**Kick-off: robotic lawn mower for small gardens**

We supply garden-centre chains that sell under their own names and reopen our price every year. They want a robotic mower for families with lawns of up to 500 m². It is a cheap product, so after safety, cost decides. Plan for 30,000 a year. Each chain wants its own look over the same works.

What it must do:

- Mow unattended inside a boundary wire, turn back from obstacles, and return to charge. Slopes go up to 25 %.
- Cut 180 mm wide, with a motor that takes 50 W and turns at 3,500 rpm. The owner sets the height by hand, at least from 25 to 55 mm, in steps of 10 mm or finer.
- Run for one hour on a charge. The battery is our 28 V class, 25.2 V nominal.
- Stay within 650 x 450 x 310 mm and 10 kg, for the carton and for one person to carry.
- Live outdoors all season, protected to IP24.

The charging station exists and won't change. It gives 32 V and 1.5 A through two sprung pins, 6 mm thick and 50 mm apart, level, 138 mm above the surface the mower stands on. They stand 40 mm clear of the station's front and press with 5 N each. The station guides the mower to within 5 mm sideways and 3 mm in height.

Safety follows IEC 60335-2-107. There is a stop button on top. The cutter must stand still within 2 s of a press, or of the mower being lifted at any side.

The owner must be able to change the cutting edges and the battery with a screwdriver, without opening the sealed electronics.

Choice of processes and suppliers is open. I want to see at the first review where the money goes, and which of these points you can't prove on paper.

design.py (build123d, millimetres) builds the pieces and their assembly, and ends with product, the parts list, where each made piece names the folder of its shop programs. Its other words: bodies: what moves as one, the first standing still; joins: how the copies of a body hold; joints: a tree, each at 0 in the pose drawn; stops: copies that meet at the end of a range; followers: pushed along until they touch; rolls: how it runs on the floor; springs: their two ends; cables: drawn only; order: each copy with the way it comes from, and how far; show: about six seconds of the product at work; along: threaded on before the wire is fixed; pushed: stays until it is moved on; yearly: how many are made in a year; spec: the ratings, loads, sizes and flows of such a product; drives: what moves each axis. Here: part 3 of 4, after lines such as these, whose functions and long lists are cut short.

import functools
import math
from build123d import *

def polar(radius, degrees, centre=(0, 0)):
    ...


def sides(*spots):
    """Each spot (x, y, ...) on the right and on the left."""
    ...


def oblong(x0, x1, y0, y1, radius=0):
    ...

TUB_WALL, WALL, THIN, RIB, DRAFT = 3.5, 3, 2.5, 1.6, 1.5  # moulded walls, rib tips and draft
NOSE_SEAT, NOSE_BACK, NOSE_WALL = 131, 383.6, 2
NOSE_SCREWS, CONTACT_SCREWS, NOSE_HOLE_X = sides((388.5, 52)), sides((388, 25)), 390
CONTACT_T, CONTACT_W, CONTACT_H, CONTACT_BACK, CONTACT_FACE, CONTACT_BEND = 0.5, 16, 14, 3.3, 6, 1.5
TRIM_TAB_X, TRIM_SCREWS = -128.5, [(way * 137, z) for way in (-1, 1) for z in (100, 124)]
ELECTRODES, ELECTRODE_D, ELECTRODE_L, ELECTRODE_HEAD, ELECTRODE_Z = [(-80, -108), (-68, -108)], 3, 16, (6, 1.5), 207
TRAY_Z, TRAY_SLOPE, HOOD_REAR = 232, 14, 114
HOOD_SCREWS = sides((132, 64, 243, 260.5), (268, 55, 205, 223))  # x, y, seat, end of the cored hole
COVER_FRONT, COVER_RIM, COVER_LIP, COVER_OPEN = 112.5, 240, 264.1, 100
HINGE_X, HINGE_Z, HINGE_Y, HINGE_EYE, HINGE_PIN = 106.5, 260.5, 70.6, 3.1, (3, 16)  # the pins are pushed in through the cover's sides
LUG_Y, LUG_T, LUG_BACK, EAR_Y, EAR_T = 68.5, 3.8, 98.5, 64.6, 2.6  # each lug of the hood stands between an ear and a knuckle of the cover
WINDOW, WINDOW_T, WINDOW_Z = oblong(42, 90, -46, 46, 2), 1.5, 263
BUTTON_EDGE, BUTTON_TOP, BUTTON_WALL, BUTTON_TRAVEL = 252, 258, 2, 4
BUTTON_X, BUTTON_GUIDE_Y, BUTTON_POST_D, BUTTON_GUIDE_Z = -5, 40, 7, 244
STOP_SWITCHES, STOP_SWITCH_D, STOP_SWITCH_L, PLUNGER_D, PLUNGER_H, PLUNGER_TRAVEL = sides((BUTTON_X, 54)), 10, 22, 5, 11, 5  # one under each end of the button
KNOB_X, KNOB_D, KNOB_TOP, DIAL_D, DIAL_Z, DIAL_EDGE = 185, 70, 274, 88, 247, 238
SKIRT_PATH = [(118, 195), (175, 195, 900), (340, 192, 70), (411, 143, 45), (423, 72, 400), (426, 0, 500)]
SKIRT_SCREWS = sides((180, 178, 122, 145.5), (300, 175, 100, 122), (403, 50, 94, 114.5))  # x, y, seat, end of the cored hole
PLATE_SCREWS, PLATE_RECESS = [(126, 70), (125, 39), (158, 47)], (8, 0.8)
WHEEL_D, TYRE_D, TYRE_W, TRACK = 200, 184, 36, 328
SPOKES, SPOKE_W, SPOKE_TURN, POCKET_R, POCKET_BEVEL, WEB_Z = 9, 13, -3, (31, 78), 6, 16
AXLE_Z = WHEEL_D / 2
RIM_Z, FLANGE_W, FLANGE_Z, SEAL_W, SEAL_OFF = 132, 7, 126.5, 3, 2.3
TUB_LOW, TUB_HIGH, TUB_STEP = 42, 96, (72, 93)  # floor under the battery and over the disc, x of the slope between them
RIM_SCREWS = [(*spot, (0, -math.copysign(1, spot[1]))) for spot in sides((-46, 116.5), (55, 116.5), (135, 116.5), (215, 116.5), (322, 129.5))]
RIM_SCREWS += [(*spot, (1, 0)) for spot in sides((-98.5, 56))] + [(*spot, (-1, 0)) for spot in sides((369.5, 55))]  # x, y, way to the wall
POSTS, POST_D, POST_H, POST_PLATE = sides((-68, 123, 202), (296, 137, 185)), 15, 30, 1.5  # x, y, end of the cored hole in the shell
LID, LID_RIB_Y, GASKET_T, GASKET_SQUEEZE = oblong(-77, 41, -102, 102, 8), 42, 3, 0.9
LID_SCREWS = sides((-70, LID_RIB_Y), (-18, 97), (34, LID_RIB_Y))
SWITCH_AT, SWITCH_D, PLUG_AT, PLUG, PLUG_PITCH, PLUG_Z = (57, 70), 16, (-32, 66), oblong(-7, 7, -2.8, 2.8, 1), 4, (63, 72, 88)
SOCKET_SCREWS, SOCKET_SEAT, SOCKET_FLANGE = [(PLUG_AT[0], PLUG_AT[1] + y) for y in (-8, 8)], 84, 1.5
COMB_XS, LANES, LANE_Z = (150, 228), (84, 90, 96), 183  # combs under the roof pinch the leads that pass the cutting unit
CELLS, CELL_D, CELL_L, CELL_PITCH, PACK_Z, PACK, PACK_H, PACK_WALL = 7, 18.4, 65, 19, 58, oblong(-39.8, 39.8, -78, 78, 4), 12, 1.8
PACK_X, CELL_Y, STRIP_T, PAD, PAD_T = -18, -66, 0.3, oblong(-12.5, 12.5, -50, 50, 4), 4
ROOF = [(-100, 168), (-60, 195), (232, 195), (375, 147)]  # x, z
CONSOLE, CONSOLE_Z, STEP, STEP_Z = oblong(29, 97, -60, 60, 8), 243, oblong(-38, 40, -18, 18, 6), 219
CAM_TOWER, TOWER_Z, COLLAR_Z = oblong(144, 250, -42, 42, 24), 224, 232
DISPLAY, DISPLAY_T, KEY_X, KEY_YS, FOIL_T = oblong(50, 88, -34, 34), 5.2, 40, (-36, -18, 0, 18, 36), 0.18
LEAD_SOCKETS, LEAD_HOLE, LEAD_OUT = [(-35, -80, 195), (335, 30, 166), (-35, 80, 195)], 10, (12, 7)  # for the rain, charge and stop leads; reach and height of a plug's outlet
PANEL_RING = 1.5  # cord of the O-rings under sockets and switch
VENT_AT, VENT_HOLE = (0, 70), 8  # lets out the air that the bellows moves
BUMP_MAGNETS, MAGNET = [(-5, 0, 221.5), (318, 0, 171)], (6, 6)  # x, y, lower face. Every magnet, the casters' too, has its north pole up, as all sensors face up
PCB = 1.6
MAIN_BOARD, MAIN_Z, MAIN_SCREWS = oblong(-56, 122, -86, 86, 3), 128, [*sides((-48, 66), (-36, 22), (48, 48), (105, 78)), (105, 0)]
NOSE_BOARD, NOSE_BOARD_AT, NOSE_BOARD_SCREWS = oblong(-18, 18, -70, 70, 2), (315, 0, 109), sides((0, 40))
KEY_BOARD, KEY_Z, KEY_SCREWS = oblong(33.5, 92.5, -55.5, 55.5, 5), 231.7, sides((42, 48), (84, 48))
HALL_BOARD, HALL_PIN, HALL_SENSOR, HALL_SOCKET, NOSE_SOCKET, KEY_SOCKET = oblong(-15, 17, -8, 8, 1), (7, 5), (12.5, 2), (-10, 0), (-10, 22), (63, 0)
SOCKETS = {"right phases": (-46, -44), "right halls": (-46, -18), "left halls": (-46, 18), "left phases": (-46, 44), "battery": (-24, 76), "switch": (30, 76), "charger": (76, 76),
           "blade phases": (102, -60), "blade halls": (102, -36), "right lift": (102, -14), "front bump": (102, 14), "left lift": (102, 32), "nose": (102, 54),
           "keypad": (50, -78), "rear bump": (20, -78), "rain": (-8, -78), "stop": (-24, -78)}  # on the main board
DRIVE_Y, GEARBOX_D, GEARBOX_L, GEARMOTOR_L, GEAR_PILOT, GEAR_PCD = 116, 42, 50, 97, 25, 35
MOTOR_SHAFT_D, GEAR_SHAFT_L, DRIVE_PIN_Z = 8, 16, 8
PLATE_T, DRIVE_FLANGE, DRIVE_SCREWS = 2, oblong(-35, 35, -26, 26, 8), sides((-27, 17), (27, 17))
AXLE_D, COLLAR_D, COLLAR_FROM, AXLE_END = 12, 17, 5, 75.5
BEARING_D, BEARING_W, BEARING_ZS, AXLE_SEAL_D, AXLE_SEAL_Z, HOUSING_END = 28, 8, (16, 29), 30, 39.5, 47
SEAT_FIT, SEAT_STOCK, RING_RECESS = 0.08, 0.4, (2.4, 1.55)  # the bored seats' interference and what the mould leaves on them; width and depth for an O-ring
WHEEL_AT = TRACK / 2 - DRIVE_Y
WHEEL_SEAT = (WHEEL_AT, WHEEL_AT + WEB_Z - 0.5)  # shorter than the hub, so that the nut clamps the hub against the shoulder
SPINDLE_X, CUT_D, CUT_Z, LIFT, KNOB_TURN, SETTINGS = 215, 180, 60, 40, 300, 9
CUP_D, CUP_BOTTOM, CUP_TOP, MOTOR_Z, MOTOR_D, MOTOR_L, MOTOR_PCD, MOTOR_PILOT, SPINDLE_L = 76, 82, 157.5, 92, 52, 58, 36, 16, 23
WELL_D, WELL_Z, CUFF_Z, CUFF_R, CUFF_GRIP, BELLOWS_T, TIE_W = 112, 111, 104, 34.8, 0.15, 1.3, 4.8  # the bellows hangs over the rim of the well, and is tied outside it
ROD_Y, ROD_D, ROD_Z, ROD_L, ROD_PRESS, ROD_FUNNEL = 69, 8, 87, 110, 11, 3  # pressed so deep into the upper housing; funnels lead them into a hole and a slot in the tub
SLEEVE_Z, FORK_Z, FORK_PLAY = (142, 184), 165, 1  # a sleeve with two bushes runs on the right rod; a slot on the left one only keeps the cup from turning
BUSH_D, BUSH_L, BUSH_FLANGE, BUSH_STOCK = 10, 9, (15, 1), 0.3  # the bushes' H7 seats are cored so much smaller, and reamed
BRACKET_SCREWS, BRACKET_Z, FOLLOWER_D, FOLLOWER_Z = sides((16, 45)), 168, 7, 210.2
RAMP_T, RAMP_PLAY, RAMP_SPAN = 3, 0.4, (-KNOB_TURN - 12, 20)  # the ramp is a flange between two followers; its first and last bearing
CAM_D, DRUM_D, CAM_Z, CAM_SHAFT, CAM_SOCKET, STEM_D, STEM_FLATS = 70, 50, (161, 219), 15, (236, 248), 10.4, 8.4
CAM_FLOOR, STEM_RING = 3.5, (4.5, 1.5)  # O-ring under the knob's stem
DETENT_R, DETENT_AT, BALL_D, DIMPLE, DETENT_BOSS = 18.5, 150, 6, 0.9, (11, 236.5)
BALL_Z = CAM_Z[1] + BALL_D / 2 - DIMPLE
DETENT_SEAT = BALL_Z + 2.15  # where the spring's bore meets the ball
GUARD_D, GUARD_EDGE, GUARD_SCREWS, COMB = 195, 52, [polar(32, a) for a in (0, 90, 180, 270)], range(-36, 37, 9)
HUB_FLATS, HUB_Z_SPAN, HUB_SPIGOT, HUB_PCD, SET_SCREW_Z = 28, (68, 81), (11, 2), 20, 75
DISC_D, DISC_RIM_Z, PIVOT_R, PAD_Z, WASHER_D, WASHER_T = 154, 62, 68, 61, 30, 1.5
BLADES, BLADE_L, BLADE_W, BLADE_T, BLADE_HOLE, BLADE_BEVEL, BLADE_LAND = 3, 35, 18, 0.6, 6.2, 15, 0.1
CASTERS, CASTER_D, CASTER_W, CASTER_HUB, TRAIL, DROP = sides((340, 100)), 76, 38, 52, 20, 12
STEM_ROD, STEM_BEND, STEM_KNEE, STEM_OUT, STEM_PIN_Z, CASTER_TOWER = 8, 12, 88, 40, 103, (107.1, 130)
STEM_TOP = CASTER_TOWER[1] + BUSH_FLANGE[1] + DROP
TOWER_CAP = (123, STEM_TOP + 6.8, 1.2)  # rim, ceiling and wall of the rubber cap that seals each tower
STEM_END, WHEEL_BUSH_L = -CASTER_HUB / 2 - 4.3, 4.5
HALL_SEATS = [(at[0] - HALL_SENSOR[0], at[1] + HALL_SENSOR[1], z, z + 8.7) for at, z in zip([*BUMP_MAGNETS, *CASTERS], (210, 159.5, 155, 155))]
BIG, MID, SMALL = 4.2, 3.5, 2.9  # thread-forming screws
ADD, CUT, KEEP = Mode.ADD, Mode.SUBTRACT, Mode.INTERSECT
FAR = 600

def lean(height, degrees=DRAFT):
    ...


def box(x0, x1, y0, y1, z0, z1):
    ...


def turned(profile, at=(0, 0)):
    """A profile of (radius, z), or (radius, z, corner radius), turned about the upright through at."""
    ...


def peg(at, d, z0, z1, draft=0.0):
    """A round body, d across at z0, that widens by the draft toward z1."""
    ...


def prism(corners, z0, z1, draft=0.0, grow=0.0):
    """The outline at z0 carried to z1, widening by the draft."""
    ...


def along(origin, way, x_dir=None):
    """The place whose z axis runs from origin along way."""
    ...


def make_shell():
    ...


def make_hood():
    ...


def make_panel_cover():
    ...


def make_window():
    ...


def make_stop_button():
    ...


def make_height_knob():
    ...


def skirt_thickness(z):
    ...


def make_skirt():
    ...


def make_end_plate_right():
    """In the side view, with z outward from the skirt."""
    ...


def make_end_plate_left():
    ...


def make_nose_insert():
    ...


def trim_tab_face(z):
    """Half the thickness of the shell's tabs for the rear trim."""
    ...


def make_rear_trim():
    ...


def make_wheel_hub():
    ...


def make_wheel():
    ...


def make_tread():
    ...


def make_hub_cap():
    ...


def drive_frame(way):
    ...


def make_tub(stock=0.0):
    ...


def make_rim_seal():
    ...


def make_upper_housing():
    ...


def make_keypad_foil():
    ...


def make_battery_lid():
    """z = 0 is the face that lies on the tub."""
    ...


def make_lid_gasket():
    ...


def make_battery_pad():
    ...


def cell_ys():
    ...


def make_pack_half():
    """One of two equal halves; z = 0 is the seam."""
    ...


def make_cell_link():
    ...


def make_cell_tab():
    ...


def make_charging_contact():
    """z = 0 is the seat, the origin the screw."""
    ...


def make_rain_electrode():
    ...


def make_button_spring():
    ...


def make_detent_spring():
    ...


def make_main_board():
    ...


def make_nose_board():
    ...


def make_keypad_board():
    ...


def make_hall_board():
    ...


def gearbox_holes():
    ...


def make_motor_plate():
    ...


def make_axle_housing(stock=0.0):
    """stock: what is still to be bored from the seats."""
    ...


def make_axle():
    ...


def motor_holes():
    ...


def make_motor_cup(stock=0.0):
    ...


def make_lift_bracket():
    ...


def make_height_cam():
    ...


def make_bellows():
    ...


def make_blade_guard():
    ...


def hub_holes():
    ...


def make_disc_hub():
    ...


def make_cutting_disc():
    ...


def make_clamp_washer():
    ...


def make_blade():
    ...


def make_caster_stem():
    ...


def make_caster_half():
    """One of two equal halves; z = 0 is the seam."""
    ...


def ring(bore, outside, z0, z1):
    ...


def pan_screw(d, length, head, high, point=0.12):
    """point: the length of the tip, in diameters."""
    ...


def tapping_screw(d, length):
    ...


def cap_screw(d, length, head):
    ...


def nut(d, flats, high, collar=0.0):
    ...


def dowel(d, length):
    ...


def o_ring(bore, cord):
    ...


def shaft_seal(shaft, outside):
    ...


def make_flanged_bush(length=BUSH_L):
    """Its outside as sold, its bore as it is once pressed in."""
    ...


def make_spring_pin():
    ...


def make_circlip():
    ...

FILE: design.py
def make_gearmotor():
    with BuildPart() as motor:
        r = GEARBOX_D / 2
        add(turned([(0, -GEARMOTOR_L), (r - 1.5, -GEARMOTOR_L), (r - 0.3, 1.2 - GEARMOTOR_L), (r - 0.3, -GEARBOX_L), (r, -GEARBOX_L), (r, 0), (GEAR_PILOT / 2, 0), (GEAR_PILOT / 2, PLATE_T), (0, PLATE_T)]))
        add([peg((0, 0), MOTOR_SHAFT_D + 0.1, -10, 3), *[peg(at, 3, -8, 1) for at in gearbox_holes()]], mode=CUT)
    return motor.part


def make_gearmotor_shaft():
    return (peg((0, 0), MOTOR_SHAFT_D, -9.9, GEAR_SHAFT_L) - peg((0, 0), 3, -9, 9).moved(along((0, 0, DRIVE_PIN_Z), (1, 0, 0)))).solid()


def make_blade_motor():
    with BuildPart() as motor:
        r = MOTOR_D / 2
        add(turned([(0, -2), (MOTOR_PILOT / 2, -2), (MOTOR_PILOT / 2, 0), (r, 0), (r, 8), (r - 0.5, 8), (r - 0.5, MOTOR_L - 8), (r, MOTOR_L - 8), (r, MOTOR_L - 1.5), (r - 1.5, MOTOR_L), (0, MOTOR_L)]))
        add([peg((0, 0), MOTOR_SHAFT_D + 0.1, -3, 10), *[peg(at, 4, -1, 7) for at in motor_holes()]], mode=CUT)
    return motor.part


def make_blade_motor_shaft():
    return (peg((0, 0), MOTOR_SHAFT_D, -SPINDLE_L, 9.9) - box(-5, 5, MOTOR_SHAFT_D / 2 - 1, 5, 2 - SPINDLE_L, 10 - SPINDLE_L)).solid()


def make_blade_screw():
    """z = 0 is the shoulder, which seats on the insert."""
    play = PAD_Z - CUT_Z
    return (turned([(0, -7), (1.6, -7), (2, -6.5), (2, 0), (3, 0), (3, play), (5, play), (5, play + 1), (3.2, play + 2.6), (0, play + 2.6)]) - [box(-2.5, 2.5, -0.5, 0.5, play + 1.2, 9), box(-0.5, 0.5, -2.5, 2.5, play + 1.2, 9)]).solid()


def make_post_foot():
    return turned([(2, 0), (POST_D / 2 - 0.3, 0), (POST_D / 2 - 0.3, POST_PLATE), (3.1, POST_PLATE), (3.1, 7), (0, 7), (0, 6), (2, 6)])


def make_post_rubber():
    return turned([(3.12, POST_PLATE), (POST_D / 2, POST_PLATE), (POST_D / 2, POST_H - POST_PLATE), (0, POST_H - POST_PLATE), (0, 7.02), (3.12, 7.02)])


def make_post_head():
    return turned([(0, POST_H - POST_PLATE), (POST_D / 2 - 0.3, POST_H - POST_PLATE), (POST_D / 2 - 0.3, POST_H), (2, POST_H), (2, POST_H + 9.5), (1.5, POST_H + 10), (0, POST_H + 10)])


def ring_groove(r):
    """The corners of the groove for an O-ring, under the head of a fitting in a panel."""
    return [(r, 0.8 * PANEL_RING), (r + 1.3 * PANEL_RING, 0.8 * PANEL_RING), (r + 1.3 * PANEL_RING, 0)]


def make_main_switch():
    """z = 0 is the panel's outer face."""
    r = SWITCH_D / 2
    return turned([(0, -24), (r - 1, -24), (r - 1, -13), (r, -13), *ring_groove(r), (r + 3, 0), (r + 3, 2), (r - 1, 2.5), (r - 2, 5), (0, 5.5)]).fuse(*[box(x - 0.4, x + 0.4, -1.4, 1.4, -30, -23) for x in (-3, 3)]).solid()


def make_stop_switch():
    """z = 0 is the panel's outer face."""
    r, guide, low = STOP_SWITCH_D / 2, PLUNGER_D / 2 + 0.05, 4 - STOP_SWITCH_L
    case = turned([(0, low), (r - 0.5, low), (r - 0.5, -8), (r, -8), (r, 0), (r + 1.5, 0), (r + 1.5, 2), (r - 0.5, 2.5), (r - 1, 5), (guide, 5), (guide, -PLUNGER_TRAVEL), (0, -PLUNGER_TRAVEL)])
    return case.fuse(*[box(x - 0.25, x + 0.25, -1, 1, -STOP_SWITCH_L, low + 1) for x in (-2, 2)]).solid()


def make_stop_plunger():
    r = PLUNGER_D / 2
    return turned([(0, 0), (r, 0), (r, PLUNGER_H - 0.8), (r - 0.8, PLUNGER_H), (0, PLUNGER_H)])


def make_lead_socket():
    """z = 0 is the panel's outer face."""
    r = LEAD_HOLE / 2 - 0.05
    return turned([(0, -8), (r - 0.5, -8), (r - 0.5, -WALL - 2.5), (r + 0.5, -WALL - 0.4), (r + 0.5, -WALL), (r, -WALL), *ring_groove(r), (7.8, 0), (7.8, 2), (3.5, 2), (3.5, 5), (3.9, 5), (3.5, 7), (0, 7)])


def make_lead_plug():
    reach, high = LEAD_OUT
    body = turned([(0, 2), (5.8, 2), (5.8, 10), (4.8, 11), (0, 11)]).fuse(peg((0, 0), 6, 0, reach).moved(along((0, 0, high), (1, 0, 0))))
    return (body - turned([(0, 1), (3.55, 1), (3.55, 4.95), (3.95, 4.95), (3.95, 7.1), (0, 7.1)])).solid()


def make_battery_socket():
    flange = prism(oblong(-8.5, 8.5, -11.5, 11.5, 3), SOCKET_SEAT, SOCKET_SEAT + SOCKET_FLANGE) - [peg((0, y - PLUG_AT[1]), SMALL + 0.3, 0, FAR) for _, y in SOCKET_SCREWS]
    return prism(PLUG, *PLUG_Z[1:]).fuse(flange).solid()


def make_tower_cap():
    """As stretched over its tower."""
    (rim, ceiling, wall), r, top = TOWER_CAP, (BUSH_D + 5.2) / 2, CASTER_TOWER[1]
    low = r + lean(top - rim, 1)
    return turned([(low, rim), (low + wall, rim), (r + wall, top), (r + wall, ceiling), (r, ceiling + wall), (0, ceiling + wall), (0, ceiling), (r - 0.5, ceiling), (r, ceiling - 0.5), (r, top)])


def make_cell():
    r = CELL_D / 2
    return turned([(0, 0), (r - 0.4, 0), (r, 0.5), (r, 63.3), (r - 0.4, 63.8), (3.3, 63.8), (3.3, CELL_L), (0, CELL_L)])


def make_cable_tie(bore):
    return ring(bore, bore + 2.6, 0, TIE_W).fuse(box(bore / 2 + 0.5, bore / 2 + 6, -3.5, 3.5, -0.6, TIE_W + 0.6)).solid()


def make_axle_cap():
    r = STEM_ROD / 2 - 0.08
    return turned([(r, 0), (8, 0), (8, 2.5), (5.5, 5.4), (0, 6.3), (0, 5.9), (5.3, 5), (7.6, 2.4), (7.6, 0.3), (r, 0.8)])


# ---------------------------------------------------------------- where things lie
UP, DOWN, AHEAD, BACK = (0, 0, 1), (0, 0, -1), (1, 0, 0), (-1, 0, 0)
WAYS = (-1, 1)  # right, left


def at(spot, z, way=UP):
    return along((spot[0], spot[1], z), way, AHEAD)


def on_drives(z, *spots, turn=0, flip=False):
    return [drive_frame(way) * Location((*spot, z), (180 * flip, 0, turn)) for way in WAYS for spot in spots or [(0, 0)]]


def on_spindle(z, *spots, way=UP):
    return [at((SPINDLE_X + x, y), z, way) for x, y in spots or [(0, 0)]]


def on_blades(z, way=UP):
    return [along((*polar(PIVOT_R, a, (SPINDLE_X, 0)), z), way, (*polar(1, a), 0)) for a in range(0, 360, 360 // BLADES)]


def on_caster_axles(y, way):
    return [along((cx - TRAIL, cy + y, CASTER_D / 2), (0, way, 0), (way, 0, 0)) for cx, cy in CASTERS]


def on_cell_end(y, way, out=0.0):
    return along((PACK_X + way * (CELL_L / 2 + out), y, PACK_Z), (way, 0, 0), (0, 1, 0))


DETENT = polar(DETENT_R, DETENT_AT, (KNOB_X, 0))
RODS, GUIDES = sides((SPINDLE_X, ROD_Y)), sides((BUTTON_X, BUTTON_GUIDE_Y))
SKIRT_Y = SKIRT_PATH[0][1]

if __name__ == "__main__":
    big, mid, small = tapping_screw(BIG, 16), tapping_screw(MID, 13), tapping_screw(SMALL, 9.5)
    bush, magnet, insert, spring_pin, washer = make_flanged_bush(), peg((0, 0), MAGNET[0], 0, MAGNET[1]), ring(4, 5, -8, 0), make_spring_pin(), ring(8.4, 16, 0, 1.6)

    def copies(piece, places):
        return [place * piece for place in places]

    home = [Location()]
    assembly = Compound(children=[
        *copies(make_tub(), home),  # Tub
        *copies(make_rim_seal(), [at((0, 0), RIM_Z - SEAL_W)]),  # Rim seal
        *copies(make_upper_housing(), home),  # Upper housing
        *copies(big, [at(spot, RIM_Z + THIN) for spot in RIM_SCREWS]),  # Rim screw
        *copies(make_lead_socket(), [at(spot, spot[2]) for spot in LEAD_SOCKETS]),  # Lead socket
        *copies(o_ring(LEAD_HOLE, PANEL_RING), [at(spot, spot[2] + 0.4 * PANEL_RING) for spot in LEAD_SOCKETS]),  # Socket O-ring
        *copies(make_lead_plug(), [along(spot, UP, way) for spot, way in zip(LEAD_SOCKETS, (AHEAD, (0, -1, 0), AHEAD))]),  # Lead plug
        *copies(peg((0, 0), VENT_HOLE + 6, 0, 0.3), [at(VENT_AT, ROOF[1][1])]),  # Vent
        *copies(make_shell(), home),  # Shell
        *copies(make_post_foot(), [at(spot, RIM_Z) for spot in POSTS]),  # Shell post foot
        *copies(make_post_rubber(), [at(spot, RIM_Z) for spot in POSTS]),  # Shell post rubber
        *copies(make_post_head(), [at(spot, RIM_Z) for spot in POSTS]),  # Shell post head
        *copies(insert, [at(spot, RIM_Z + POST_H, DOWN) for spot in POSTS]),  # Post insert
        *copies(pan_screw(4, 8, 8, 3.1), [at(spot, RIM_Z - WALL, DOWN) for spot in POSTS]),  # Post screw, thread lock
        *copies(make_hood(), home),  # Hood
        *copies(mid, [at(spot, spot[2] - THIN, DOWN) for spot in HOOD_SCREWS]),  # Hood screw
        *copies(make_panel_cover(), home),  # Panel cover
        *copies(make_window(), [at((0, 0), WINDOW_Z)]),  # Window
        *copies(dowel(*HINGE_PIN), [along((HINGE_X, way * (EAR_Y - EAR_T / 2), HINGE_Z), (0, way, 0)) for way in WAYS]),  # Hinge pin
        *copies(make_stop_button(), home),  # Stop button
        *copies(make_button_spring(), [at(spot, BUTTON_GUIDE_Z) for spot in GUIDES]),  # Button spring
        *copies(ring(4.3, 12, 0, 1), [at(spot, TRAY_Z - WALL, DOWN) for spot in GUIDES]),  # Button washer
        *copies(small, [at(spot, TRAY_Z - WALL - 1, DOWN) for spot in GUIDES]),  # Button screw
        *copies(make_stop_switch(), [at(spot, TRAY_Z) for spot in STOP_SWITCHES]),  # Stop switch
        *copies(make_stop_plunger(), [at(spot, TRAY_Z) for spot in STOP_SWITCHES]),  # Stop switch plunger
        *copies(nut(STOP_SWITCH_D, 12, 2), [at(spot, TRAY_Z - WALL, DOWN) for spot in STOP_SWITCHES]),  # Stop switch nut
        *copies(magnet, [at(spot, spot[2]) for spot in BUMP_MAGNETS]),  # Bump magnet
        *copies(make_skirt(), home),  # Skirt
        *copies(big, [at(spot, spot[2] - 2.2, DOWN) for spot in SKIRT_SCREWS]),  # Skirt screw
        *copies(make_end_plate_right(), [along((0, -SKIRT_Y, 0), (0, -1, 0), AHEAD)]),  # End plate right
        *copies(make_end_plate_left(), [along((0, SKIRT_Y, 0), (0, 1, 0), AHEAD)]),  # End plate left
        *copies(pan_screw(3, 12, 5.6, 2.4), [along((x, way * (SKIRT_Y + THIN - PLATE_RECESS[1]), z), (0, way, 0), AHEAD) for way in WAYS for x, z in PLATE_SCREWS]),  # End plate screw
        *copies(nut(3, 5.5, 2.4, 1.6), [along((x, way * (SKIRT_Y - skirt_thickness(z + 1)), z), (0, -way, 0), AHEAD) for way in WAYS for x, z in PLATE_SCREWS]),  # End plate nut
        *copies(make_nose_insert(), home),  # Nose insert
        *copies(small, [at(spot, NOSE_SEAT - WALL, DOWN) for spot in NOSE_SCREWS]),  # Nose insert screw
        *copies(make_charging_contact(), [at(spot, NOSE_SEAT) for spot in CONTACT_SCREWS]),  # Charging contact
        *copies(small, [at(spot, NOSE_SEAT + CONTACT_T) for spot in CONTACT_SCREWS]),  # Contact screw
        *copies(make_rear_trim(), home),  # Rear trim
        *copies(mid, [along((TRIM_TAB_X + trim_tab_face(z + 2), y, z), AHEAD) for y, z in TRIM_SCREWS]),  # Trim screw
        *copies(make_rain_electrode(), [at(spot, ELECTRODE_Z) for spot in ELECTRODES]),  # Rain electrode
        *copies(make_gearmotor(), on_drives(0)),  # Wheel gearmotor
        *copies(make_gearmotor_shaft(), on_drives(0, turn=SPOKE_TURN)),  # Wheel gearmotor shaft
        *copies(spring_pin, [place * Rotation(0, 90, 0) for place in on_drives(DRIVE_PIN_Z, turn=SPOKE_TURN)]),  # Drive pin
        *copies(make_motor_plate(), on_drives(0)),  # Motor plate
        *copies(cap_screw(3, 8, 5.5), on_drives(PLATE_T, *gearbox_holes())),  # Gearmotor screw, thread lock
        *copies(o_ring(GEARBOX_D, 2), on_drives(-RING_RECESS[1] / 2) + on_drives(PLATE_T + RING_RECESS[1] / 2)),  # Drive O-ring
        *copies(make_axle_housing(), on_drives(0)),  # Axle housing
        *copies(big, on_drives(PLATE_T + WALL, *DRIVE_SCREWS)),  # Drive screw
        *copies(ring(17.2, BEARING_D, 0, BEARING_W), on_drives(BEARING_ZS[0]) + on_drives(BEARING_ZS[1])),  # Axle bearing 2RS outer ring
        *copies(ring(AXLE_D, 17.1, 0, BEARING_W), on_drives(BEARING_ZS[0]) + on_drives(BEARING_ZS[1])),  # Axle bearing 2RS inner ring
        *copies(make_axle(), on_drives(0, turn=SPOKE_TURN)),  # Axle
        *copies(make_circlip(), on_drives(BEARING_ZS[1] + BEARING_W + 0.05)),  # Axle circlip
        *copies(shaft_seal(AXLE_D, AXLE_SEAL_D), on_drives(AXLE_SEAL_Z + 7, flip=True)),  # Axle seal
        *copies(make_wheel(), on_drives(WHEEL_AT, turn=SPOKE_TURN)),  # Wheel
        *copies(make_wheel_hub(), on_drives(WHEEL_AT, turn=SPOKE_TURN)),  # Wheel hub
        *copies(make_tread(), on_drives(WHEEL_AT, turn=SPOKE_TURN)),  # Tread
        *copies(washer, on_drives(WHEEL_AT + WEB_Z)),  # Wheel washer

        *copies(nut(8, 13, 6.8, 2.4), on_drives(WHEEL_AT + WEB_Z + 1.6)),  # Wheel nut
        *copies(make_hub_cap(), on_drives(WHEEL_AT, turn=SPOKE_TURN)),  # Hub cap
        *copies(make_height_knob(), [at((KNOB_X, 0), 0)]),  # Height knob
        *copies(make_height_cam(), [at((KNOB_X, 0), 0)]),  # Height cam
        *copies(big, [at((KNOB_X, 0), CAM_SOCKET[0] - CAM_FLOOR, DOWN)]),  # Knob screw
        *copies(o_ring(CAM_SHAFT, 2), [at((KNOB_X, 0), COLLAR_Z - 1.3)]),  # Cam O-ring
        *copies(o_ring(*STEM_RING), [at((KNOB_X, 0), CAM_SOCKET[0] - 0.4 * STEM_RING[1])]),  # Knob O-ring
        *copies(Solid.make_sphere(BALL_D / 2), [at(DETENT, BALL_Z)]),  # Detent ball
        *copies(make_detent_spring(), [at(DETENT, DETENT_SEAT)]),  # Detent spring
        *copies(dowel(ROD_D, ROD_L), [at(spot, ROD_Z) for spot in RODS]),  # Guide rod
        *copies(make_motor_cup(), on_spindle(0)),  # Motor cup
        *copies(bush, [at(RODS[0], z, way) for z, way in zip(SLEEVE_Z, (DOWN, UP))]),  # Guide bush
        *copies(make_lift_bracket(), on_spindle(0)),  # Lift bracket
        *copies(mid, on_spindle(BRACKET_Z + THIN, *BRACKET_SCREWS)),  # Bracket screw
        *copies(make_blade_motor(), on_spindle(MOTOR_Z)),  # Blade motor
        *copies(make_blade_motor_shaft(), on_spindle(MOTOR_Z)),  # Blade motor shaft
        *copies(ring(4.5, 7, 0, 1), on_spindle(MOTOR_Z - THIN, *motor_holes(), way=DOWN)),  # Sealing washer
        *copies(cap_screw(4, 10, 7), on_spindle(MOTOR_Z - THIN - 1, *motor_holes(), way=DOWN)),  # Blade motor screw, thread lock
        *copies(shaft_seal(MOTOR_SHAFT_D, 22), on_spindle(MOTOR_Z - THIN - 7)),  # Spindle seal
        *copies(make_bellows(), on_spindle(0)),  # Bellows
        *copies(make_cable_tie(WELL_D + 1.6 * BELLOWS_T), on_spindle(CUFF_Z + 1.2)),  # Bellows tie
        *copies(make_blade_guard(), on_spindle(0)),  # Blade guard
        *copies(mid, on_spindle(CUP_BOTTOM - THIN, *GUARD_SCREWS, way=DOWN)),  # Guard screw
        *copies(make_disc_hub(), on_spindle(0)),  # Disc hub
        *copies(turned([(0, -8), (1.5, -8), (2, -7.5), (2, 0), (0, 0)]), [along((SPINDLE_X, MOTOR_SHAFT_D / 2 + 7, SET_SCREW_Z), (0, 1, 0))]),  # Hub set screw, thread lock
        *copies(make_cutting_disc(), on_spindle(0)),  # Cutting disc
        *copies(make_clamp_washer(), on_spindle(HUB_Z_SPAN[0] - THIN - WASHER_T)),  # Clamp washer
        *copies(cap_screw(4, 12, 7), on_spindle(HUB_Z_SPAN[0] - THIN - WASHER_T, *hub_holes(), way=DOWN)),  # Disc screw, thread lock
        *copies(insert, on_blades(PAD_Z, DOWN)),  # Blade insert
        *copies(make_blade(), on_blades(CUT_Z)),  # Blade
        *copies(make_blade_screw(), on_blades(PAD_Z, DOWN)),  # Blade screw
        *copies(bush, [at(spot, z, way) for z, way in zip(CASTER_TOWER, (DOWN, UP)) for spot in CASTERS]),  # Caster bush
        *copies(make_caster_stem(), [at(spot, 0) for spot in CASTERS]),  # Caster stem
        *copies(spring_pin, [along((*spot, STEM_PIN_Z), AHEAD) for spot in CASTERS]),  # Stem pin
        *copies(washer, [at(spot, STEM_PIN_Z + 1.5) for spot in CASTERS]),  # Thrust washer
        *copies(ring(4.2, 12, 0, 3), [at(spot, STEM_TOP) for spot in CASTERS]),  # Lift magnet
        *copies(pan_screw(4, 10, 8, 3.1), [at(spot, STEM_TOP + 3) for spot in CASTERS]),  # Magnet screw, thread lock
        *copies(make_tower_cap(), [at(spot, 0) for spot in CASTERS]),  # Tower cap
        *copies(washer, on_caster_axles(CASTER_HUB / 2 + 0.2, 1)),  # Caster washer
        *copies(make_caster_half(), on_caster_axles(0, 1) + on_caster_axles(0, -1)),  # Caster wheel half
        *copies(make_flanged_bush(WHEEL_BUSH_L), on_caster_axles(CASTER_HUB / 2 - BUSH_FLANGE[1], 1) + on_caster_axles(BUSH_FLANGE[1] - CASTER_HUB / 2, -1)),  # Caster wheel bush
        *copies(make_axle_cap(), on_caster_axles(-CASTER_HUB / 2 - 0.2, -1)),  # Axle cap
        *copies(make_main_board(), [at((0, 0), MAIN_Z)]),  # Main board
        *copies(small, [at(spot, MAIN_Z + PCB) for spot in MAIN_SCREWS]),  # Main board screw
        *copies(make_nose_board(), [Location(NOSE_BOARD_AT)]),  # Nose board
        *copies(small, [Location(NOSE_BOARD_AT) * at(spot, PCB) for spot in NOSE_BOARD_SCREWS]),  # Nose board screw
        *copies(make_keypad_board(), [at((0, 0), KEY_Z)]),  # Keypad board
        *copies(prism(DISPLAY, 0, DISPLAY_T), [at((0, 0), KEY_Z + PCB)]),  # Display
        *copies(small, [at(spot, KEY_Z, DOWN) for spot in KEY_SCREWS]),  # Keypad screw
        *copies(make_keypad_foil(), [at((0, 0), CONSOLE_Z)]),  # Keypad foil
        *copies(make_hall_board(), [at(seat, seat[2], DOWN) for seat in HALL_SEATS]),  # Hall board
        *copies(small, [at(seat, seat[2] - PCB, DOWN) for seat in HALL_SEATS]),  # Hall board screw
        *copies(make_main_switch(), [at(SWITCH_AT, TUB_LOW, DOWN)]),  # Main switch
        *copies(o_ring(SWITCH_D, PANEL_RING), [at(SWITCH_AT, TUB_LOW - 0.4 * PANEL_RING)]),  # Switch O-ring
        *copies(nut(SWITCH_D, 19, 3), [at(SWITCH_AT, TUB_LOW + TUB_WALL)]),  # Main switch nut
        *copies(make_pack_half(), [Location((PACK_X, 0, PACK_Z), (0, turn, 0)) for turn in (0, 180)]),  # Pack half
        *copies(make_cell(), [on_cell_end(y, (-1) ** k, -CELL_L) for k, y in enumerate(cell_ys())]),  # Cell
        *copies(make_cell_link(), [on_cell_end(y + CELL_PITCH / 2, (-1) ** k) for k, y in enumerate(cell_ys()[:-1])]),  # Cell link
        *copies(make_cell_tab(), [on_cell_end(cell_ys()[0], -1), on_cell_end(cell_ys()[-1], 1)]),  # Cell tab
        *copies(box(-25, 25, -7, 7, 0, 4), [at((PACK_X, 66), PACK_Z - PACK_H + PACK_WALL)]),  # Protection board
        *copies(prism(PLUG, *PLUG_Z[:2]), [at(PLUG_AT, 0)]),  # Battery plug
        *copies(make_battery_socket(), [at(PLUG_AT, 0)]),  # Battery socket
        *copies(small, [at(spot, SOCKET_SEAT + SOCKET_FLANGE) for spot in SOCKET_SCREWS]),  # Socket screw
        *copies(make_battery_pad(), [at((PACK_X, 0), PACK_Z + PACK_H)]),  # Battery pad
        *copies(make_battery_lid(), [at((0, 0), TUB_LOW)]),  # Battery lid
        *copies(make_lid_gasket(), [at((0, 0), TUB_LOW - GASKET_T + GASKET_SQUEEZE)]),  # Lid gasket
        *copies(mid, [at(spot, TUB_LOW - GASKET_T + GASKET_SQUEEZE - THIN, DOWN) for spot in LID_SCREWS]),  # Lid screw
    ])


# ---------------------------------------------------------------- the product
def n(name, *numbers):
    return [f"{name}-{k}" for k in numbers]


def every(name, count):
    return n(name, *range(1, count + 1))


def made(name, material, finish, **more):
    return {name: {"folder": name.lower().replace(" ", "_"), "material": material, "finish": finish, **more}}


def bought(what, *names, **more):
    return {name: {"bought": what, **more} for name in names}


def tapped(d, pitch, spots, z0, z1, male=False):
    return [{"male": male, "d": d, "pitch": pitch, "from": [*spot, z0], "to": [*spot, z1]} for spot in spots]


def put(copies, way, travel, **more):
    return {"put": [copies] if isinstance(copies, str) else copies, "from": way, "travel": travel, **more}


def first(*copies):
    return {"put": list(copies)}


def group(name, *steps):
    return {"group": name, "steps": list(steps)}


def hinge(name, on, at, axis, **more):
    return {"name": name, "type": "hinge", "on": on, "moves": name, "at": at, "axis": axis, **more}


def lead(d, finish, *corners):
    """A cable through corners, bent to 3.4 diameters at each. A corner that starts with a body's name moves with it; None marks a free loop."""
    through, body = [], lambda c: c[0] if len(c) > 3 else "frame"
    for k, corner in enumerate(corners):
        if corner:
            spot = Vector(*corner[-3:])
            before = (spot - Vector(*corners[k - 1][-3:])).normalized() if k and corners[k - 1] else None
            after = (Vector(*corners[k + 1][-3:]) - spot).normalized() if k + 1 < len(corners) and corners[k + 1] else None
            stations = [(spot, after if before is None else before)]
            if before is not None and after is not None:
                half, radius = math.acos(before.dot(after)) / 2, 3.4 * d
                middle = (spot + (after - before).normalized() * radius * (1 / math.cos(half) - 1), (before + after).normalized())
                stations = [(spot - before * radius * math.tan(half), before), *[middle] * (half > 0.4), (spot + after * radius * math.tan(half), after)]
            through += [[body(corner), [round(v, 2) for v in place], [round(v, 3) for v in way]] for place, way in stations]
    return {"d": d, "finish": finish, "through": through}


def into(name, z, dx=0.0, dy=0.0):
    """The last corner of a cable at height z, and its end in a socket of the main board."""
    x, y = SOCKETS[name]
    return (x + dx, y + dy, z), (x + dx, y + dy, MAIN_Z + PCB + 0.5)


def from_hall(k, z):
    x, y, seat, _ = HALL_SEATS[k]
    return (x + HALL_SOCKET[0], y, seat - PCB - 0.5), (x + HALL_SOCKET[0], y, z)


def in_lane(y, back, rise=0.0):
    """The corners of a lead that runs through both combs, and on to its fold at back."""
    return (COMB_XS[1] + 14, y, LANE_Z + rise), (back, y, LANE_Z + rise)


def from_cell(way, y, lane):
    """A wire from the strip on a cell's end, behind the rib, to the protection board."""
    x, side, z, turn = lambda out: PACK_X + way * out, 37.2 - 0.7 * lane, PACK_Z + 1.8 * (lane - 1.5), 60.5 + 2 * lane
    return (x(CELL_L / 2 + STRIP_T + 0.6), y, PACK_Z), (x(side), y + 6, PACK_Z + 0.3 * (z - PACK_Z)), (x(side), y + 11, z), (x(side), turn, z), (x(23), turn, max(z + 1, PACK_Z + 0.5)), (x(23), turn, GUARD_BOARD_Z)


GLOSS, MATT, GREY = "#1d1d21 plastic", "#2b2b2e plastic", "#cfcfd4 plastic"
GEARMOTOR = "brushless planetary gear motor 42 mm, 24 V 12 W, 100:1, 36 rpm, 2.5 N m, Hall sensors"
BLADE_MOTOR = "brushless motor 52 mm, 24 V 50 W, 3500 rpm, 0.12 N m, Hall sensors"
POST = "rubber buffer mount 15 x 30 M4, stud and tapped hole"
SWITCH = "latching push switch M16 with boot, IP67, 36 V 8 A"
STOP_SWITCH = "sealed plunger switch M10, normally closed, positive opening, IP67, 30 V 0.1 A, opens at 1.5 of 5 mm, 2 N"
SIDE_NAMES = ("right", "left")

PIECES = {
    **made("Shell", "ASA", GLOSS), **made("Hood", "ASA", GLOSS), **made("Panel cover", "ASA", "#c9cacf paint"), **made("Window", "PC", "#6f6b78 plastic"),
    **made("Stop button", "ASA", "#dc2438 plastic"), **made("Height knob", "ASA", GLOSS), **made("Skirt", "PP", MATT), **made("End plate right", "PP", MATT), **made("End plate left", "PP", MATT),
    **made("Nose insert", "ASA", GREY), **made("Rear trim", "ASA", GREY), **made("Wheel", "ASA", GREY), **made("Tread", "rubber EPDM", "black rubber"), **made("Hub cap", "ASA", GREY),
    **made("Wheel hub", "sintered stainless steel", "stainless steel"),
    **made("Tub", "PP-GF30", MATT), **made("Upper housing", "ABS", MATT), **made("Rim seal", "silicone", "white rubber"), **made("Keypad foil", "PET", "clear", flexible=True),
    **made("Battery lid", "ABS", MATT), **made("Lid gasket", "foam", "black"), **made("Battery pad", "foam", "dark grey"), **made("Pack half", "PC-ABS V0", "blue plastic"),
    **made("Cell link", "steel DC01", "nickel"), **made("Cell tab", "steel DC01", "nickel"), **made("Charging contact", "phosphor bronze", "nickel"), **made("Rain electrode", "stainless steel 304", "stainless steel"),
    **made("Motor plate", "steel DC01", "zinc steel"), **made("Axle housing", "PBT-GF30", MATT), **made("Axle", "stainless steel 303", "stainless steel", threads=tapped(8, 1.25, [(0, 0)], AXLE_END, WHEEL_SEAT[1] + 2, True)),
    **made("Motor cup", "PP-GF30", MATT), **made("Lift bracket", "PA6-GF30", MATT), **made("Height cam", "acetal (POM)", "white plastic"), **made("Bellows", "rubber EPDM", "black rubber"),
    **made("Blade guard", "PP", MATT), **made("Disc hub", "aluminium 6061-T6", "aluminium"), **made("Cutting disc", "PA6-GF30", MATT), **made("Clamp washer", "steel DC01", "zinc steel"),
    **made("Blade", "stainless steel 420", "stainless steel"), **made("Caster stem", "stainless steel 304", "stainless steel"), **made("Caster wheel half", "ASA", MATT),
    **made("Button spring", "stainless steel 304", "stainless steel"), **made("Detent spring", "stainless steel 304", "stainless steel"),
    **made("Main board", "FR4", "green"), **made("Nose board", "FR4", "green"), **made("Keypad board", "FR4", "green"), **made("Hall board", "FR4", "green"),
    **bought("TAPPING 4.2x16", "Rim screw", "Skirt screw", "Drive screw", "Knob screw", finish="stainless steel"),
    **bought("TAPPING 3.5x13", "Hood screw", "Trim screw", "Bracket screw", "Guard screw", "Lid screw", finish="stainless steel"),
    **bought("TAPPING 2.9x9.5", "Button screw", "Nose insert screw", "Contact screw", "Main board screw", "Nose board screw", "Keypad screw", "Hall board screw", "Socket screw", finish="stainless steel"),
    **bought("ISO7045 M4x8", "Post screw, thread lock", finish="zinc steel"), **bought("ISO7045 M4x10", "Magnet screw, thread lock", finish="stainless steel"),
    **bought("ISO7045 M3x12", "End plate screw", finish="black zinc steel"), **bought("ISO10511 M3", "End plate nut", finish="zinc steel"), **bought("ISO7040 M8", "Wheel nut", finish="stainless steel"),
    **bought("ISO4762 M3x8", "Gearmotor screw, thread lock", finish="zinc steel"), **bought("ISO4762 M4x10", "Blade motor screw, thread lock", finish="zinc steel"),
    **bought("ISO4762 M4x12", "Disc screw, thread lock", finish="zinc steel"), **bought("ISO4026 M4x8", "Hub set screw, thread lock", finish="zinc steel"),
    **bought("ISO7089 M8", "Wheel washer", "Thrust washer", "Caster washer", finish="stainless steel"),
    **bought("INSERT M4x8", "Post insert", "Blade insert"),
    **bought("ground shaft 8 h6 x 110, chamfered, stainless", "Guide rod", material="stainless steel 420", finish="stainless steel", grams=43),
    **bought("BEARING 6001", "Axle bearing 2RS outer ring", "Axle bearing 2RS inner ring"), **bought("BALL 6", "Detent ball"), **bought("MAGNET 6x6", "Bump magnet"),
    **bought("ORING 42x2", "Drive O-ring"), **bought("ORING 15x2", "Cam O-ring"), **bought("ORING 4.5x1.5", "Knob O-ring"), **bought("ORING 10x1.5", "Socket O-ring"), **bought("ORING 16x1.5", "Switch O-ring"),
    **bought("lithium-ion cell 18650, 3.6 V 3.0 Ah, 10 A, nickel-plated steel can", "Cell", material="steel DC01", finish="green plastic", grams=47),  # the material is the can's
    **bought(GEARMOTOR, "Wheel gearmotor", material="steel and zinc", finish="steel", grams=600, threads=tapped(3, 0.5, gearbox_holes(), 0, -8)),
    **bought(GEARMOTOR, "Wheel gearmotor shaft", material="steel C45", finish="steel", grams=10),
    **bought(BLADE_MOTOR, "Blade motor", material="steel and aluminium", finish="zinc steel", grams=520, threads=tapped(4, 0.7, motor_holes(), 0, 7)),
    **bought(BLADE_MOTOR, "Blade motor shaft", material="stainless steel 420", finish="steel", grams=13),
    **bought(POST, "Shell post foot", material="zinc steel", finish="zinc steel", grams=3, threads=tapped(4, 0.7, [(0, 0)], 0, 6)),
    **bought(POST, "Shell post rubber", material="rubber, 45 shore a", finish="black", grams=5.5, flexible=True),
    **bought(POST, "Shell post head", material="zinc steel", finish="zinc steel", grams=3, threads=tapped(4, 0.7, [(0, 0)], POST_H, POST_H + 10, True)),
    **bought(SWITCH, "Main switch", material="pa6", finish="black plastic", grams=12, threads=tapped(SWITCH_D, 1, [(0, 0)], 0, -13, True)),
    **bought("panel nut M16 x 1", "Main switch nut", material="brass", finish="nickel", grams=3, threads=tapped(SWITCH_D, 1, [(0, 0)], 0, 3)),
    **bought(STOP_SWITCH, "Stop switch", material="pa6", finish="black plastic", grams=3, threads=tapped(STOP_SWITCH_D, 0.75, [(0, 0)], 0, -8, True)),
    **bought(STOP_SWITCH, "Stop switch plunger", material="acetal (POM)", finish="red plastic", grams=0.3),
    **bought("thin panel nut M10x0.75, hexagon 12, 2 thick, brass", "Stop switch nut", material="brass", finish="nickel", grams=0.8, threads=tapped(STOP_SWITCH_D, 0.75, [(0, 0)], 0, 2)),
    **bought("flanged plain bush 8 x 10 x 10, flange 15, plastic", "Guide bush", "Caster bush", material="filled pa6 with solid lubricant", finish="dark grey plastic", grams=0.55),
    **bought("flanged plain bush 8 x 10 x 5.5, flange 15, plastic", "Caster wheel bush", material="filled pa6 with solid lubricant", finish="dark grey plastic", grams=0.35),
    **bought("slotted spring pin ISO 8752 3 x 16, heavy duty, 6.32 kN, stainless", "Drive pin", "Stem pin", material="stainless spring steel 301", finish="stainless steel", grams=0.53, flexible=True),
    **bought("grooved pin ISO 8740 3 x 16, stainless", "Hinge pin", material="stainless steel", finish="stainless steel", grams=0.9),
    **bought("shaft circlip DIN 471 12 x 1, groove 11.5 x 1.1", "Axle circlip", material="spring steel", finish="blackened spring steel", grams=0.5),
    **bought("rotary shaft seal 12 x 30 x 7, type AS, nbr", "Axle seal", material="rubber", finish="black rubber", grams=6),
    **bought("rotary shaft seal 8 x 22 x 7, type AS, nbr", "Spindle seal", material="rubber", finish="black rubber", grams=4),
    **bought("ring magnet 12 x 4.2 x 3, magnetised along, neodymium", "Lift magnet", material="neodymium magnet", finish="nickel", grams=2.2),
    **bought("push-on axle cap 8 mm, domed, steel", "Axle cap", material="spring steel", finish="chrome", grams=1.5),
    **bought("mower blade shoulder screw M4 x 7, shoulder 6 x 1, with locking patch", "Blade screw", material="stainless steel", finish="stainless steel", grams=2, threads=tapped(4, 0.7, [(0, 0)], 0, -7, True)),
    **bought("snap-in panel socket, 2 poles, 5 A, IP67, for a hole of 10, panel 3", "Lead socket", material="pa6", finish="black plastic", grams=1.8),
    **bought("right-angle snap-on plug, 2 poles, 5 A, IP67, moulded on its leads", "Lead plug", material="pa6", finish="black plastic", grams=1.8),
    **bought("self-adhesive vent 14, porous membrane on a polyester ring, IP67", "Vent", material="PET", finish="white plastic", grams=0.05),
    **bought("round rubber end cap 15, 27 deep", "Tower cap", material="rubber EPDM", finish="black rubber", grams=2.2),
    **bought("bonded sealing washer M4, 4.5 x 7 x 1, nbr lip", "Sealing washer", material="zinc steel", finish="zinc steel", grams=0.15),
    **bought("large washer DIN 9021 4.3 x 12 x 1, stainless", "Button washer", material="stainless steel", finish="stainless steel", grams=0.8),
    **bought("cable tie 450 x 4.8, for bundles to 130", "Bellows tie", material="pa6", finish="black plastic", grams=2.9, flexible=True),
    **bought("MR30 battery plug, keyed, 3 poles, 15 A", "Battery plug", material="pa6", finish="yellow plastic", grams=1.5),
    **bought("MR30 panel socket with two-hole flange, keyed, 3 poles, 15 A", "Battery socket", material="pa6", finish="yellow plastic", grams=2.5),
    **bought("graphic LCD module 128 x 64, 68 x 38, 3.3 V, SPI", "Display", material="glass", finish="#9aa894 plastic", grams=22),
    **bought("protection board for a 7S lithium-ion battery, 25.2 V 3.0 Ah, 10 A, with balancer and thermistor", "Protection board", material="FR4", finish="green", grams=8),
}

# The shell floats 5 mm each way on its rubber posts, which is how it feels a bump; here it belongs to the frame
BODIES, JOINTS, STOPS, JOINS, DRIVE_STEPS, CASTER_STEPS, WHEEL_STEPS = {"frame": ["Tub-1"]}, [], [], [], [], [], []
for k, (side, way, (cx, cy)) in enumerate(zip(SIDE_NAMES, WAYS, CASTERS), 1):
    out, inward, one = (0, way, 0), (0, -way, 0), lambda name, step=0: f"{name}-{k + step}"
    four = lambda name: n(name, *range(4 * k - 3, 4 * k + 1))
    BODIES[f"{side} wheel"] = [*map(one, ("Wheel", "Wheel hub", "Tread", "Hub cap", "Wheel nut", "Wheel washer", "Axle", "Axle circlip", "Drive pin", "Wheel gearmotor shaft")), *n("Axle bearing 2RS inner ring", k, k + 2)]
    BODIES[f"{side} caster"] = [*map(one, ("Caster stem", "Stem pin", "Thrust washer", "Lift magnet", "Magnet screw, thread lock", "Caster washer", "Axle cap"))]
    BODIES[f"{side} caster wheel"] = [*n("Caster wheel half", k, k + 2), *n("Caster wheel bush", k, k + 2)]
    BODIES[f"{side} stop switch"] = [one("Stop switch plunger")]
    JOINTS += [hinge(f"{side} wheel", "frame", (0, way * TRACK / 2, AXLE_Z), (0, 1, 0)),
               {"name": f"{side} caster", "type": "turn-slide", "on": "frame", "moves": f"{side} caster", "at": (cx, cy, CASTER_TOWER[0]), "axis": UP, "range": {"slide": [-DROP, 0], "turn": [-180, 180]},  # it swivels without end
                "lifted": True, "holds_by": "load"},
               hinge(f"{side} caster wheel", f"{side} caster", (cx - TRAIL, cy, CASTER_D / 2), (0, 1, 0)),
               {"name": f"{side} stop switch", "type": "slide", "on": "frame", "moves": f"{side} stop switch", "at": (*STOP_SWITCHES[k - 1], TRAY_Z), "axis": DOWN, "range": [0, PLUNGER_TRAVEL]}]
    STOPS += [{"joint": f"{side} caster.slide", "at": -DROP, "between": [one("Lift magnet"), one("Caster bush", 2)]}, {"joint": f"{side} caster.slide", "at": 0, "between": [one("Thrust washer"), one("Caster bush")]}]
    # The tread is stretched over its rim and keys; its bore is drawn at its free size
    JOINS += [[one("Tread"), one("Wheel"), "press"], [one("Wheel"), one("Wheel hub"), "overmould"], [one("Hub cap"), one("Wheel"), "snap"], [one("Drive pin"), one("Wheel gearmotor shaft"), "press"], [one("Axle seal"), one("Axle housing"), "press"],
              [one("Axle circlip"), one("Axle"), "snap"], [one("Stem pin"), one("Caster stem"), "press"], [one("Axle cap"), one("Caster stem"), "press"], [*n("Caster wheel half", k, k + 2), "weld"],
              [one("Guide rod"), "Upper housing-1", "press"], [one("Guide bush"), "Motor cup-1", "press"], [one("Hinge pin"), "Panel cover-1", "press"], [one("Rain electrode"), "Shell-1", "press"],
              [one("Tower cap"), "Tub-1", "press"], [one("Bump magnet"), "Shell-1", "glue"]]
    for step in (0, 2):
        JOINS += [[one("Axle bearing 2RS outer ring", step), one("Axle housing"), "press"], [one("Axle bearing 2RS inner ring", step), one("Axle"), "press"], [one("Caster bush", step), "Tub-1", "press"],
                  [one("Caster wheel bush", step), one("Caster wheel half", step), "press"], [one("Post insert", step), "Shell-1", "press"]]  # the knurled inserts, here and in the disc, are set with heat
    bearing = lambda step: [one("Axle bearing 2RS outer ring", step), one("Axle bearing 2RS inner ring", step)]
    slot = (math.cos(math.radians(SPOKE_TURN)), 0, -way * math.sin(math.radians(SPOKE_TURN)))
    DRIVE_STEPS += [group(f"{side} gearmotor", first(one("Wheel gearmotor"), one("Wheel gearmotor shaft")), put(one("Drive pin"), slot, 25), put(one("Drive O-ring"), out, 25), put(one("Motor plate"), out, 25), put(four("Gearmotor screw, thread lock"), out, 20)),
                    # The inner bearing is pressed onto the bare axle, and into the housing by its outer ring; the outer one by both rings, with the axle's collar on the anvil
                    group(f"{side} shaft", first(one("Axle")), put(bearing(0), out, 65)),
                    group(f"{side} axle", first(one("Axle housing")), put(f"@{side} shaft", inward, 80), put(bearing(2), out, 55), put(one("Axle circlip"), out, 45), put(one("Axle seal"), out, 45), put(one("Drive O-ring", 2), inward, 10)),
                    put(f"@{side} gearmotor", out, 110), put(f"@{side} axle", out, 25), put(four("Drive screw"), out, 25)]
    CASTER_STEPS += [group(f"{side} caster wheel", first(one("Caster wheel half")), put(one("Caster wheel half", 2), (0, -1, 0), 10),
                           put(one("Caster wheel bush"), (0, 1, 0), 15), put(one("Caster wheel bush", 2), (0, -1, 0), 15)),
                     group(f"{side} caster", first(one("Caster stem")), put(one("Stem pin"), AHEAD, 20), put(one("Thrust washer"), UP, 40), put(one("Caster washer"), (0, -1, 0), 65),
                           put(f"@{side} caster wheel", (0, -1, 0), 65), put(one("Axle cap"), (0, -1, 0), 10)),
                     put(f"@{side} caster", DOWN, 60), put(one("Lift magnet"), UP, 10), put(one("Magnet screw, thread lock"), UP, 15), put(one("Tower cap"), UP, 25)]
    WHEEL_STEPS += [group(f"{side} wheel", first(one("Wheel hub")), put(one("Wheel"), out, 40), put(one("Tread"), out, 50)), put(f"@{side} wheel", out, 55), put(one("Wheel washer"), out, 25), put(one("Wheel nut"), out, 25), put(one("Hub cap"), out, 25)]

BODIES |= {
    "knob": ["Height knob-1", "Height cam-1", "Knob screw-1", "Knob O-ring-1"], "detent": ["Detent ball-1"],
    "cutting height": ["Motor cup-1", "Lift bracket-1", "Blade motor-1", "Spindle seal-1", "Blade guard-1", *every("Guide bush", 2), *every("Bracket screw", 2), *every("Sealing washer", 4),
                       *every("Blade motor screw, thread lock", 4), *every("Guard screw", 4)],
    "disc": ["Cutting disc-1", "Blade motor shaft-1", "Disc hub-1", "Hub set screw, thread lock-1", "Clamp washer-1", *every("Disc screw, thread lock", 3), *every("Blade insert", BLADES), *every("Blade screw", BLADES)],
    **{f"blade {k}": [f"Blade-{k}"] for k in range(1, BLADES + 1)},
    "cover": ["Panel cover-1", "Window-1", *every("Hinge pin", 2)],
    "stop": ["Stop button-1", *every("Button washer", 2), *every("Button screw", 2)],
}
JOINTS += [
    hinge("knob", "frame", (KNOB_X, 0, COLLAR_Z), UP, range=[0, KNOB_TURN], holds_by=["Detent ball-1", "Height cam-1"]),
    {"name": "detent", "type": "slide", "on": "frame", "moves": "detent", "at": (*DETENT, BALL_Z), "axis": UP, "range": [0, DIMPLE]},
    {"name": "cutting height", "type": "slide", "on": "frame", "moves": "cutting height", "at": (SPINDLE_X, 0, CUP_TOP), "axis": UP, "range": [-LIFT, RAMP_PLAY]},
    hinge("disc", "cutting height", (SPINDLE_X, 0, MOTOR_Z), UP),
    *[hinge(f"blade {k}", "disc", tuple(place.position), UP) for k, place in enumerate(on_blades(CUT_Z), 1)],
    hinge("cover", "frame", (HINGE_X, 0, HINGE_Z), (0, 1, 0), range=[0, COVER_OPEN], holds_by="hand"),
    {"name": "stop", "type": "slide", "on": "frame", "moves": "stop", "at": (BUTTON_X, 0, BUTTON_GUIDE_Z), "axis": DOWN, "range": [0, BUTTON_TRAVEL]},
]
STOPS += [{"joint": "knob", "at": end, "between": ["Height knob-1", "Upper housing-1"]} for end in (0, KNOB_TURN)]
STOPS += [*[{"joint": "cover", "at": end, "between": ["Panel cover-1", "Shell-1"]} for end in (0, COVER_OPEN)],  # open, it stays by its weight, and bears 100 N at its edge
          {"joint": "stop", "at": 0, "between": ["Button washer-1", "Shell-1"]}, {"joint": "stop", "at": BUTTON_TRAVEL, "between": ["Stop button-1", "Shell-1"]}]
# The halves of pack and caster wheels are welded by ultrasound; the strips are spot welded to the cells, both electrodes on the strip.
JOINS += [["Window-1", "Panel cover-1", "glue"], ["Keypad foil-1", "Upper housing-1", "glue"],
          ["Display-1", "Keypad board-1", "solder"], ["Spindle seal-1", "Motor cup-1", "press"], ["Pack half-1", "Pack half-2", "weld"], ["Protection board-1", "Pack half-1", "glue"],
          ["Battery plug-1", "Pack half-2", "glue"], ["Vent-1", "Upper housing-1", "glue"], ["Battery pad-1", "Pack half-2", "glue"], ["Lid gasket-1", "Battery lid-1", "glue"],
          ["Bellows-1", "Tub-1", "clamp"], ["Bellows tie-1", "Bellows-1", "tie"],
          *[[socket, other, "snap"] for socket, plug in zip(every("Lead socket", 3), every("Lead plug", 3)) for other in ("Upper housing-1", plug)],
          *[[f"Blade insert-{k}", "Cutting disc-1", "press"] for k in range(1, BLADES + 1)],
          *[[f"Cell link-{k}", f"Cell-{k + step}", "weld"] for k in range(1, CELLS) for step in (0, 1)], ["Cell tab-1", "Cell-1", "weld"], ["Cell tab-2", f"Cell-{CELLS}", "weld"]]

# To open the housing: take off shell, disc, guard and rim screws. The upper half lifts off with rods and carriage, and its leads let it stand 150 mm up to be plugged.
ORDER = [
    first("Tub-1"), put("Battery socket-1", UP, 70), put(every("Socket screw", 2), UP, 60),
    put(n("Caster bush", 1, 2), DOWN, 25), put(n("Caster bush", 3, 4), UP, 15), put("Bellows-1", UP, 60), {"put": ["Bellows tie-1"], "in_place": "tied"}, *DRIVE_STEPS, *CASTER_STEPS,
    put("Switch O-ring-1", DOWN, 5), put("Main switch-1", DOWN, 35), put("Main switch nut-1", UP, 90), put("Nose board-1", UP, 40), put(every("Nose board screw", 2), UP, 30), put("Main board-1", UP, 30), put(every("Main board screw", len(MAIN_SCREWS)), UP, 20),
    group("carriage", first("Motor cup-1"), put("Guide bush-1", DOWN, 15), put("Guide bush-2", UP, 15), put("Spindle seal-1", DOWN, 15), put(["Blade motor-1", "Blade motor shaft-1"], UP, 115),
          put(every("Sealing washer", 4), DOWN, 12), put(every("Blade motor screw, thread lock", 4), DOWN, 20), put("Lift bracket-1", UP, 15), put(every("Bracket screw", 2), UP, 20)),
    group("keypad", first("Keypad board-1"), put("Display-1", UP, 10)),
    group("top", first("Upper housing-1"), put("@keypad", DOWN, 115), put(every("Keypad screw", 4), DOWN, 110), put("Keypad foil-1", UP, 10), put(every("Hall board", 4), DOWN, 85), put(every("Hall board screw", 4), DOWN, 85),
          put(every("Socket O-ring", 3), UP, 5), put(every("Lead socket", 3), UP, 15), put("Vent-1", UP, 5),
          put("Detent spring-1", DOWN, 110), put("Detent ball-1", DOWN, 100), put("Height cam-1", DOWN, 125), put(["Cam O-ring-1", "Knob O-ring-1"], UP, 25), put("Height knob-1", UP, 25),
          put("Knob screw-1", DOWN, 125), {"put": ["@carriage"], "path": [[9.5, 0, 0], [0, 0, -100]]}, put(every("Guide rod", 2), DOWN, 135)),
    put("Rim seal-1", UP, 70), put("@top", UP, 115), put(every("Rim screw", len(RIM_SCREWS)), UP, 70), *WHEEL_STEPS,
    group("cover", first("Panel cover-1"), put("Window-1", UP, 10)),
    group("hood", first("Hood-1"), put("@cover", BACK, 40), put("Hinge pin-1", (0, -1, 0), 30), put("Hinge pin-2", (0, 1, 0), 30)),
    group("skirt", first("Skirt-1"), *[step for k, (side, way) in enumerate(zip(SIDE_NAMES, WAYS)) for step in (
        put(f"End plate {side}-1", (0, way, 0), 10), put(n("End plate screw", 3 * k + 1, 3 * k + 2, 3 * k + 3), (0, way, 0), 15), put(n("End plate nut", 3 * k + 1, 3 * k + 2, 3 * k + 3), (0, -way, 0), 12))]),
    group("shell", first("Shell-1"), put(every("Post insert", 4), DOWN, 95), put(every("Bump magnet", 2), DOWN, 155), put(every("Rain electrode", 2), UP, 40),
          put([*every("Stop switch", 2), *every("Stop switch plunger", 2)], UP, 45), put(every("Stop switch nut", 2), DOWN, 155),
          put([f"Shell post {part}-{k}" for k in (1, 2, 3, 4) for part in ("foot", "rubber", "head")], DOWN, 95),
          put("Rear trim-1", BACK, 25), put(every("Trim screw", 4), AHEAD, 20), put(every("Charging contact", 2), UP, 35), put(every("Contact screw", 2), UP, 40), put("Nose insert-1", UP, 35),
          put(every("Nose insert screw", 2), DOWN, 65), put(every("Button spring", 2), UP, 15), put("Stop button-1", UP, 35), put(every("Button washer", 2), DOWN, 155), put(every("Button screw", 2), DOWN, 165),
          put("@hood", UP, 60), put(every("Hood screw", 4), DOWN, 175), put("@skirt", DOWN, 40), put(every("Skirt screw", 6), DOWN, 100)),
    put(every("Lead plug", 3), UP, 10),  # they hang on the shell's leads, whose loops let the shell be held above
    put("@shell", UP, 255), put(every("Post screw, thread lock", 4), DOWN, 115),
    put("Disc hub-1", DOWN, 20), put("Hub set screw, thread lock-1", (0, 1, 0), 15), put("Blade guard-1", DOWN, 65), put(every("Guard screw", 4), DOWN, 45),
    group("disc", first("Cutting disc-1"), put(every("Blade insert", BLADES), DOWN, 12), put(every("Blade", BLADES), DOWN, 10), put(every("Blade screw", BLADES), DOWN, 12)),
    put("@disc", DOWN, 50), put("Clamp washer-1", DOWN, 45), put(every("Disc screw, thread lock", 3), DOWN, 55),
    group("cells", first(*every("Cell", CELLS)), put([*n("Cell link", 1, 3, 5), "Cell tab-2"], AHEAD, 5), put([*n("Cell link", 2, 4, 6), "Cell tab-1"], BACK, 5)),
    group("battery", first("Pack half-1"), put("Protection board-1", UP, 15), put("@cells", UP, 25), put("Pack half-2", UP, 15), put("Battery plug-1", UP, 15), put("Battery pad-1", UP, 10)),
    group("lid", first("Battery lid-1"), put("Lid gasket-1", UP, 15)),
    put("@battery", DOWN, 40), put("@lid", DOWN, 20), put(every("Lid screw", len(LID_SCREWS)), DOWN, 20),
]
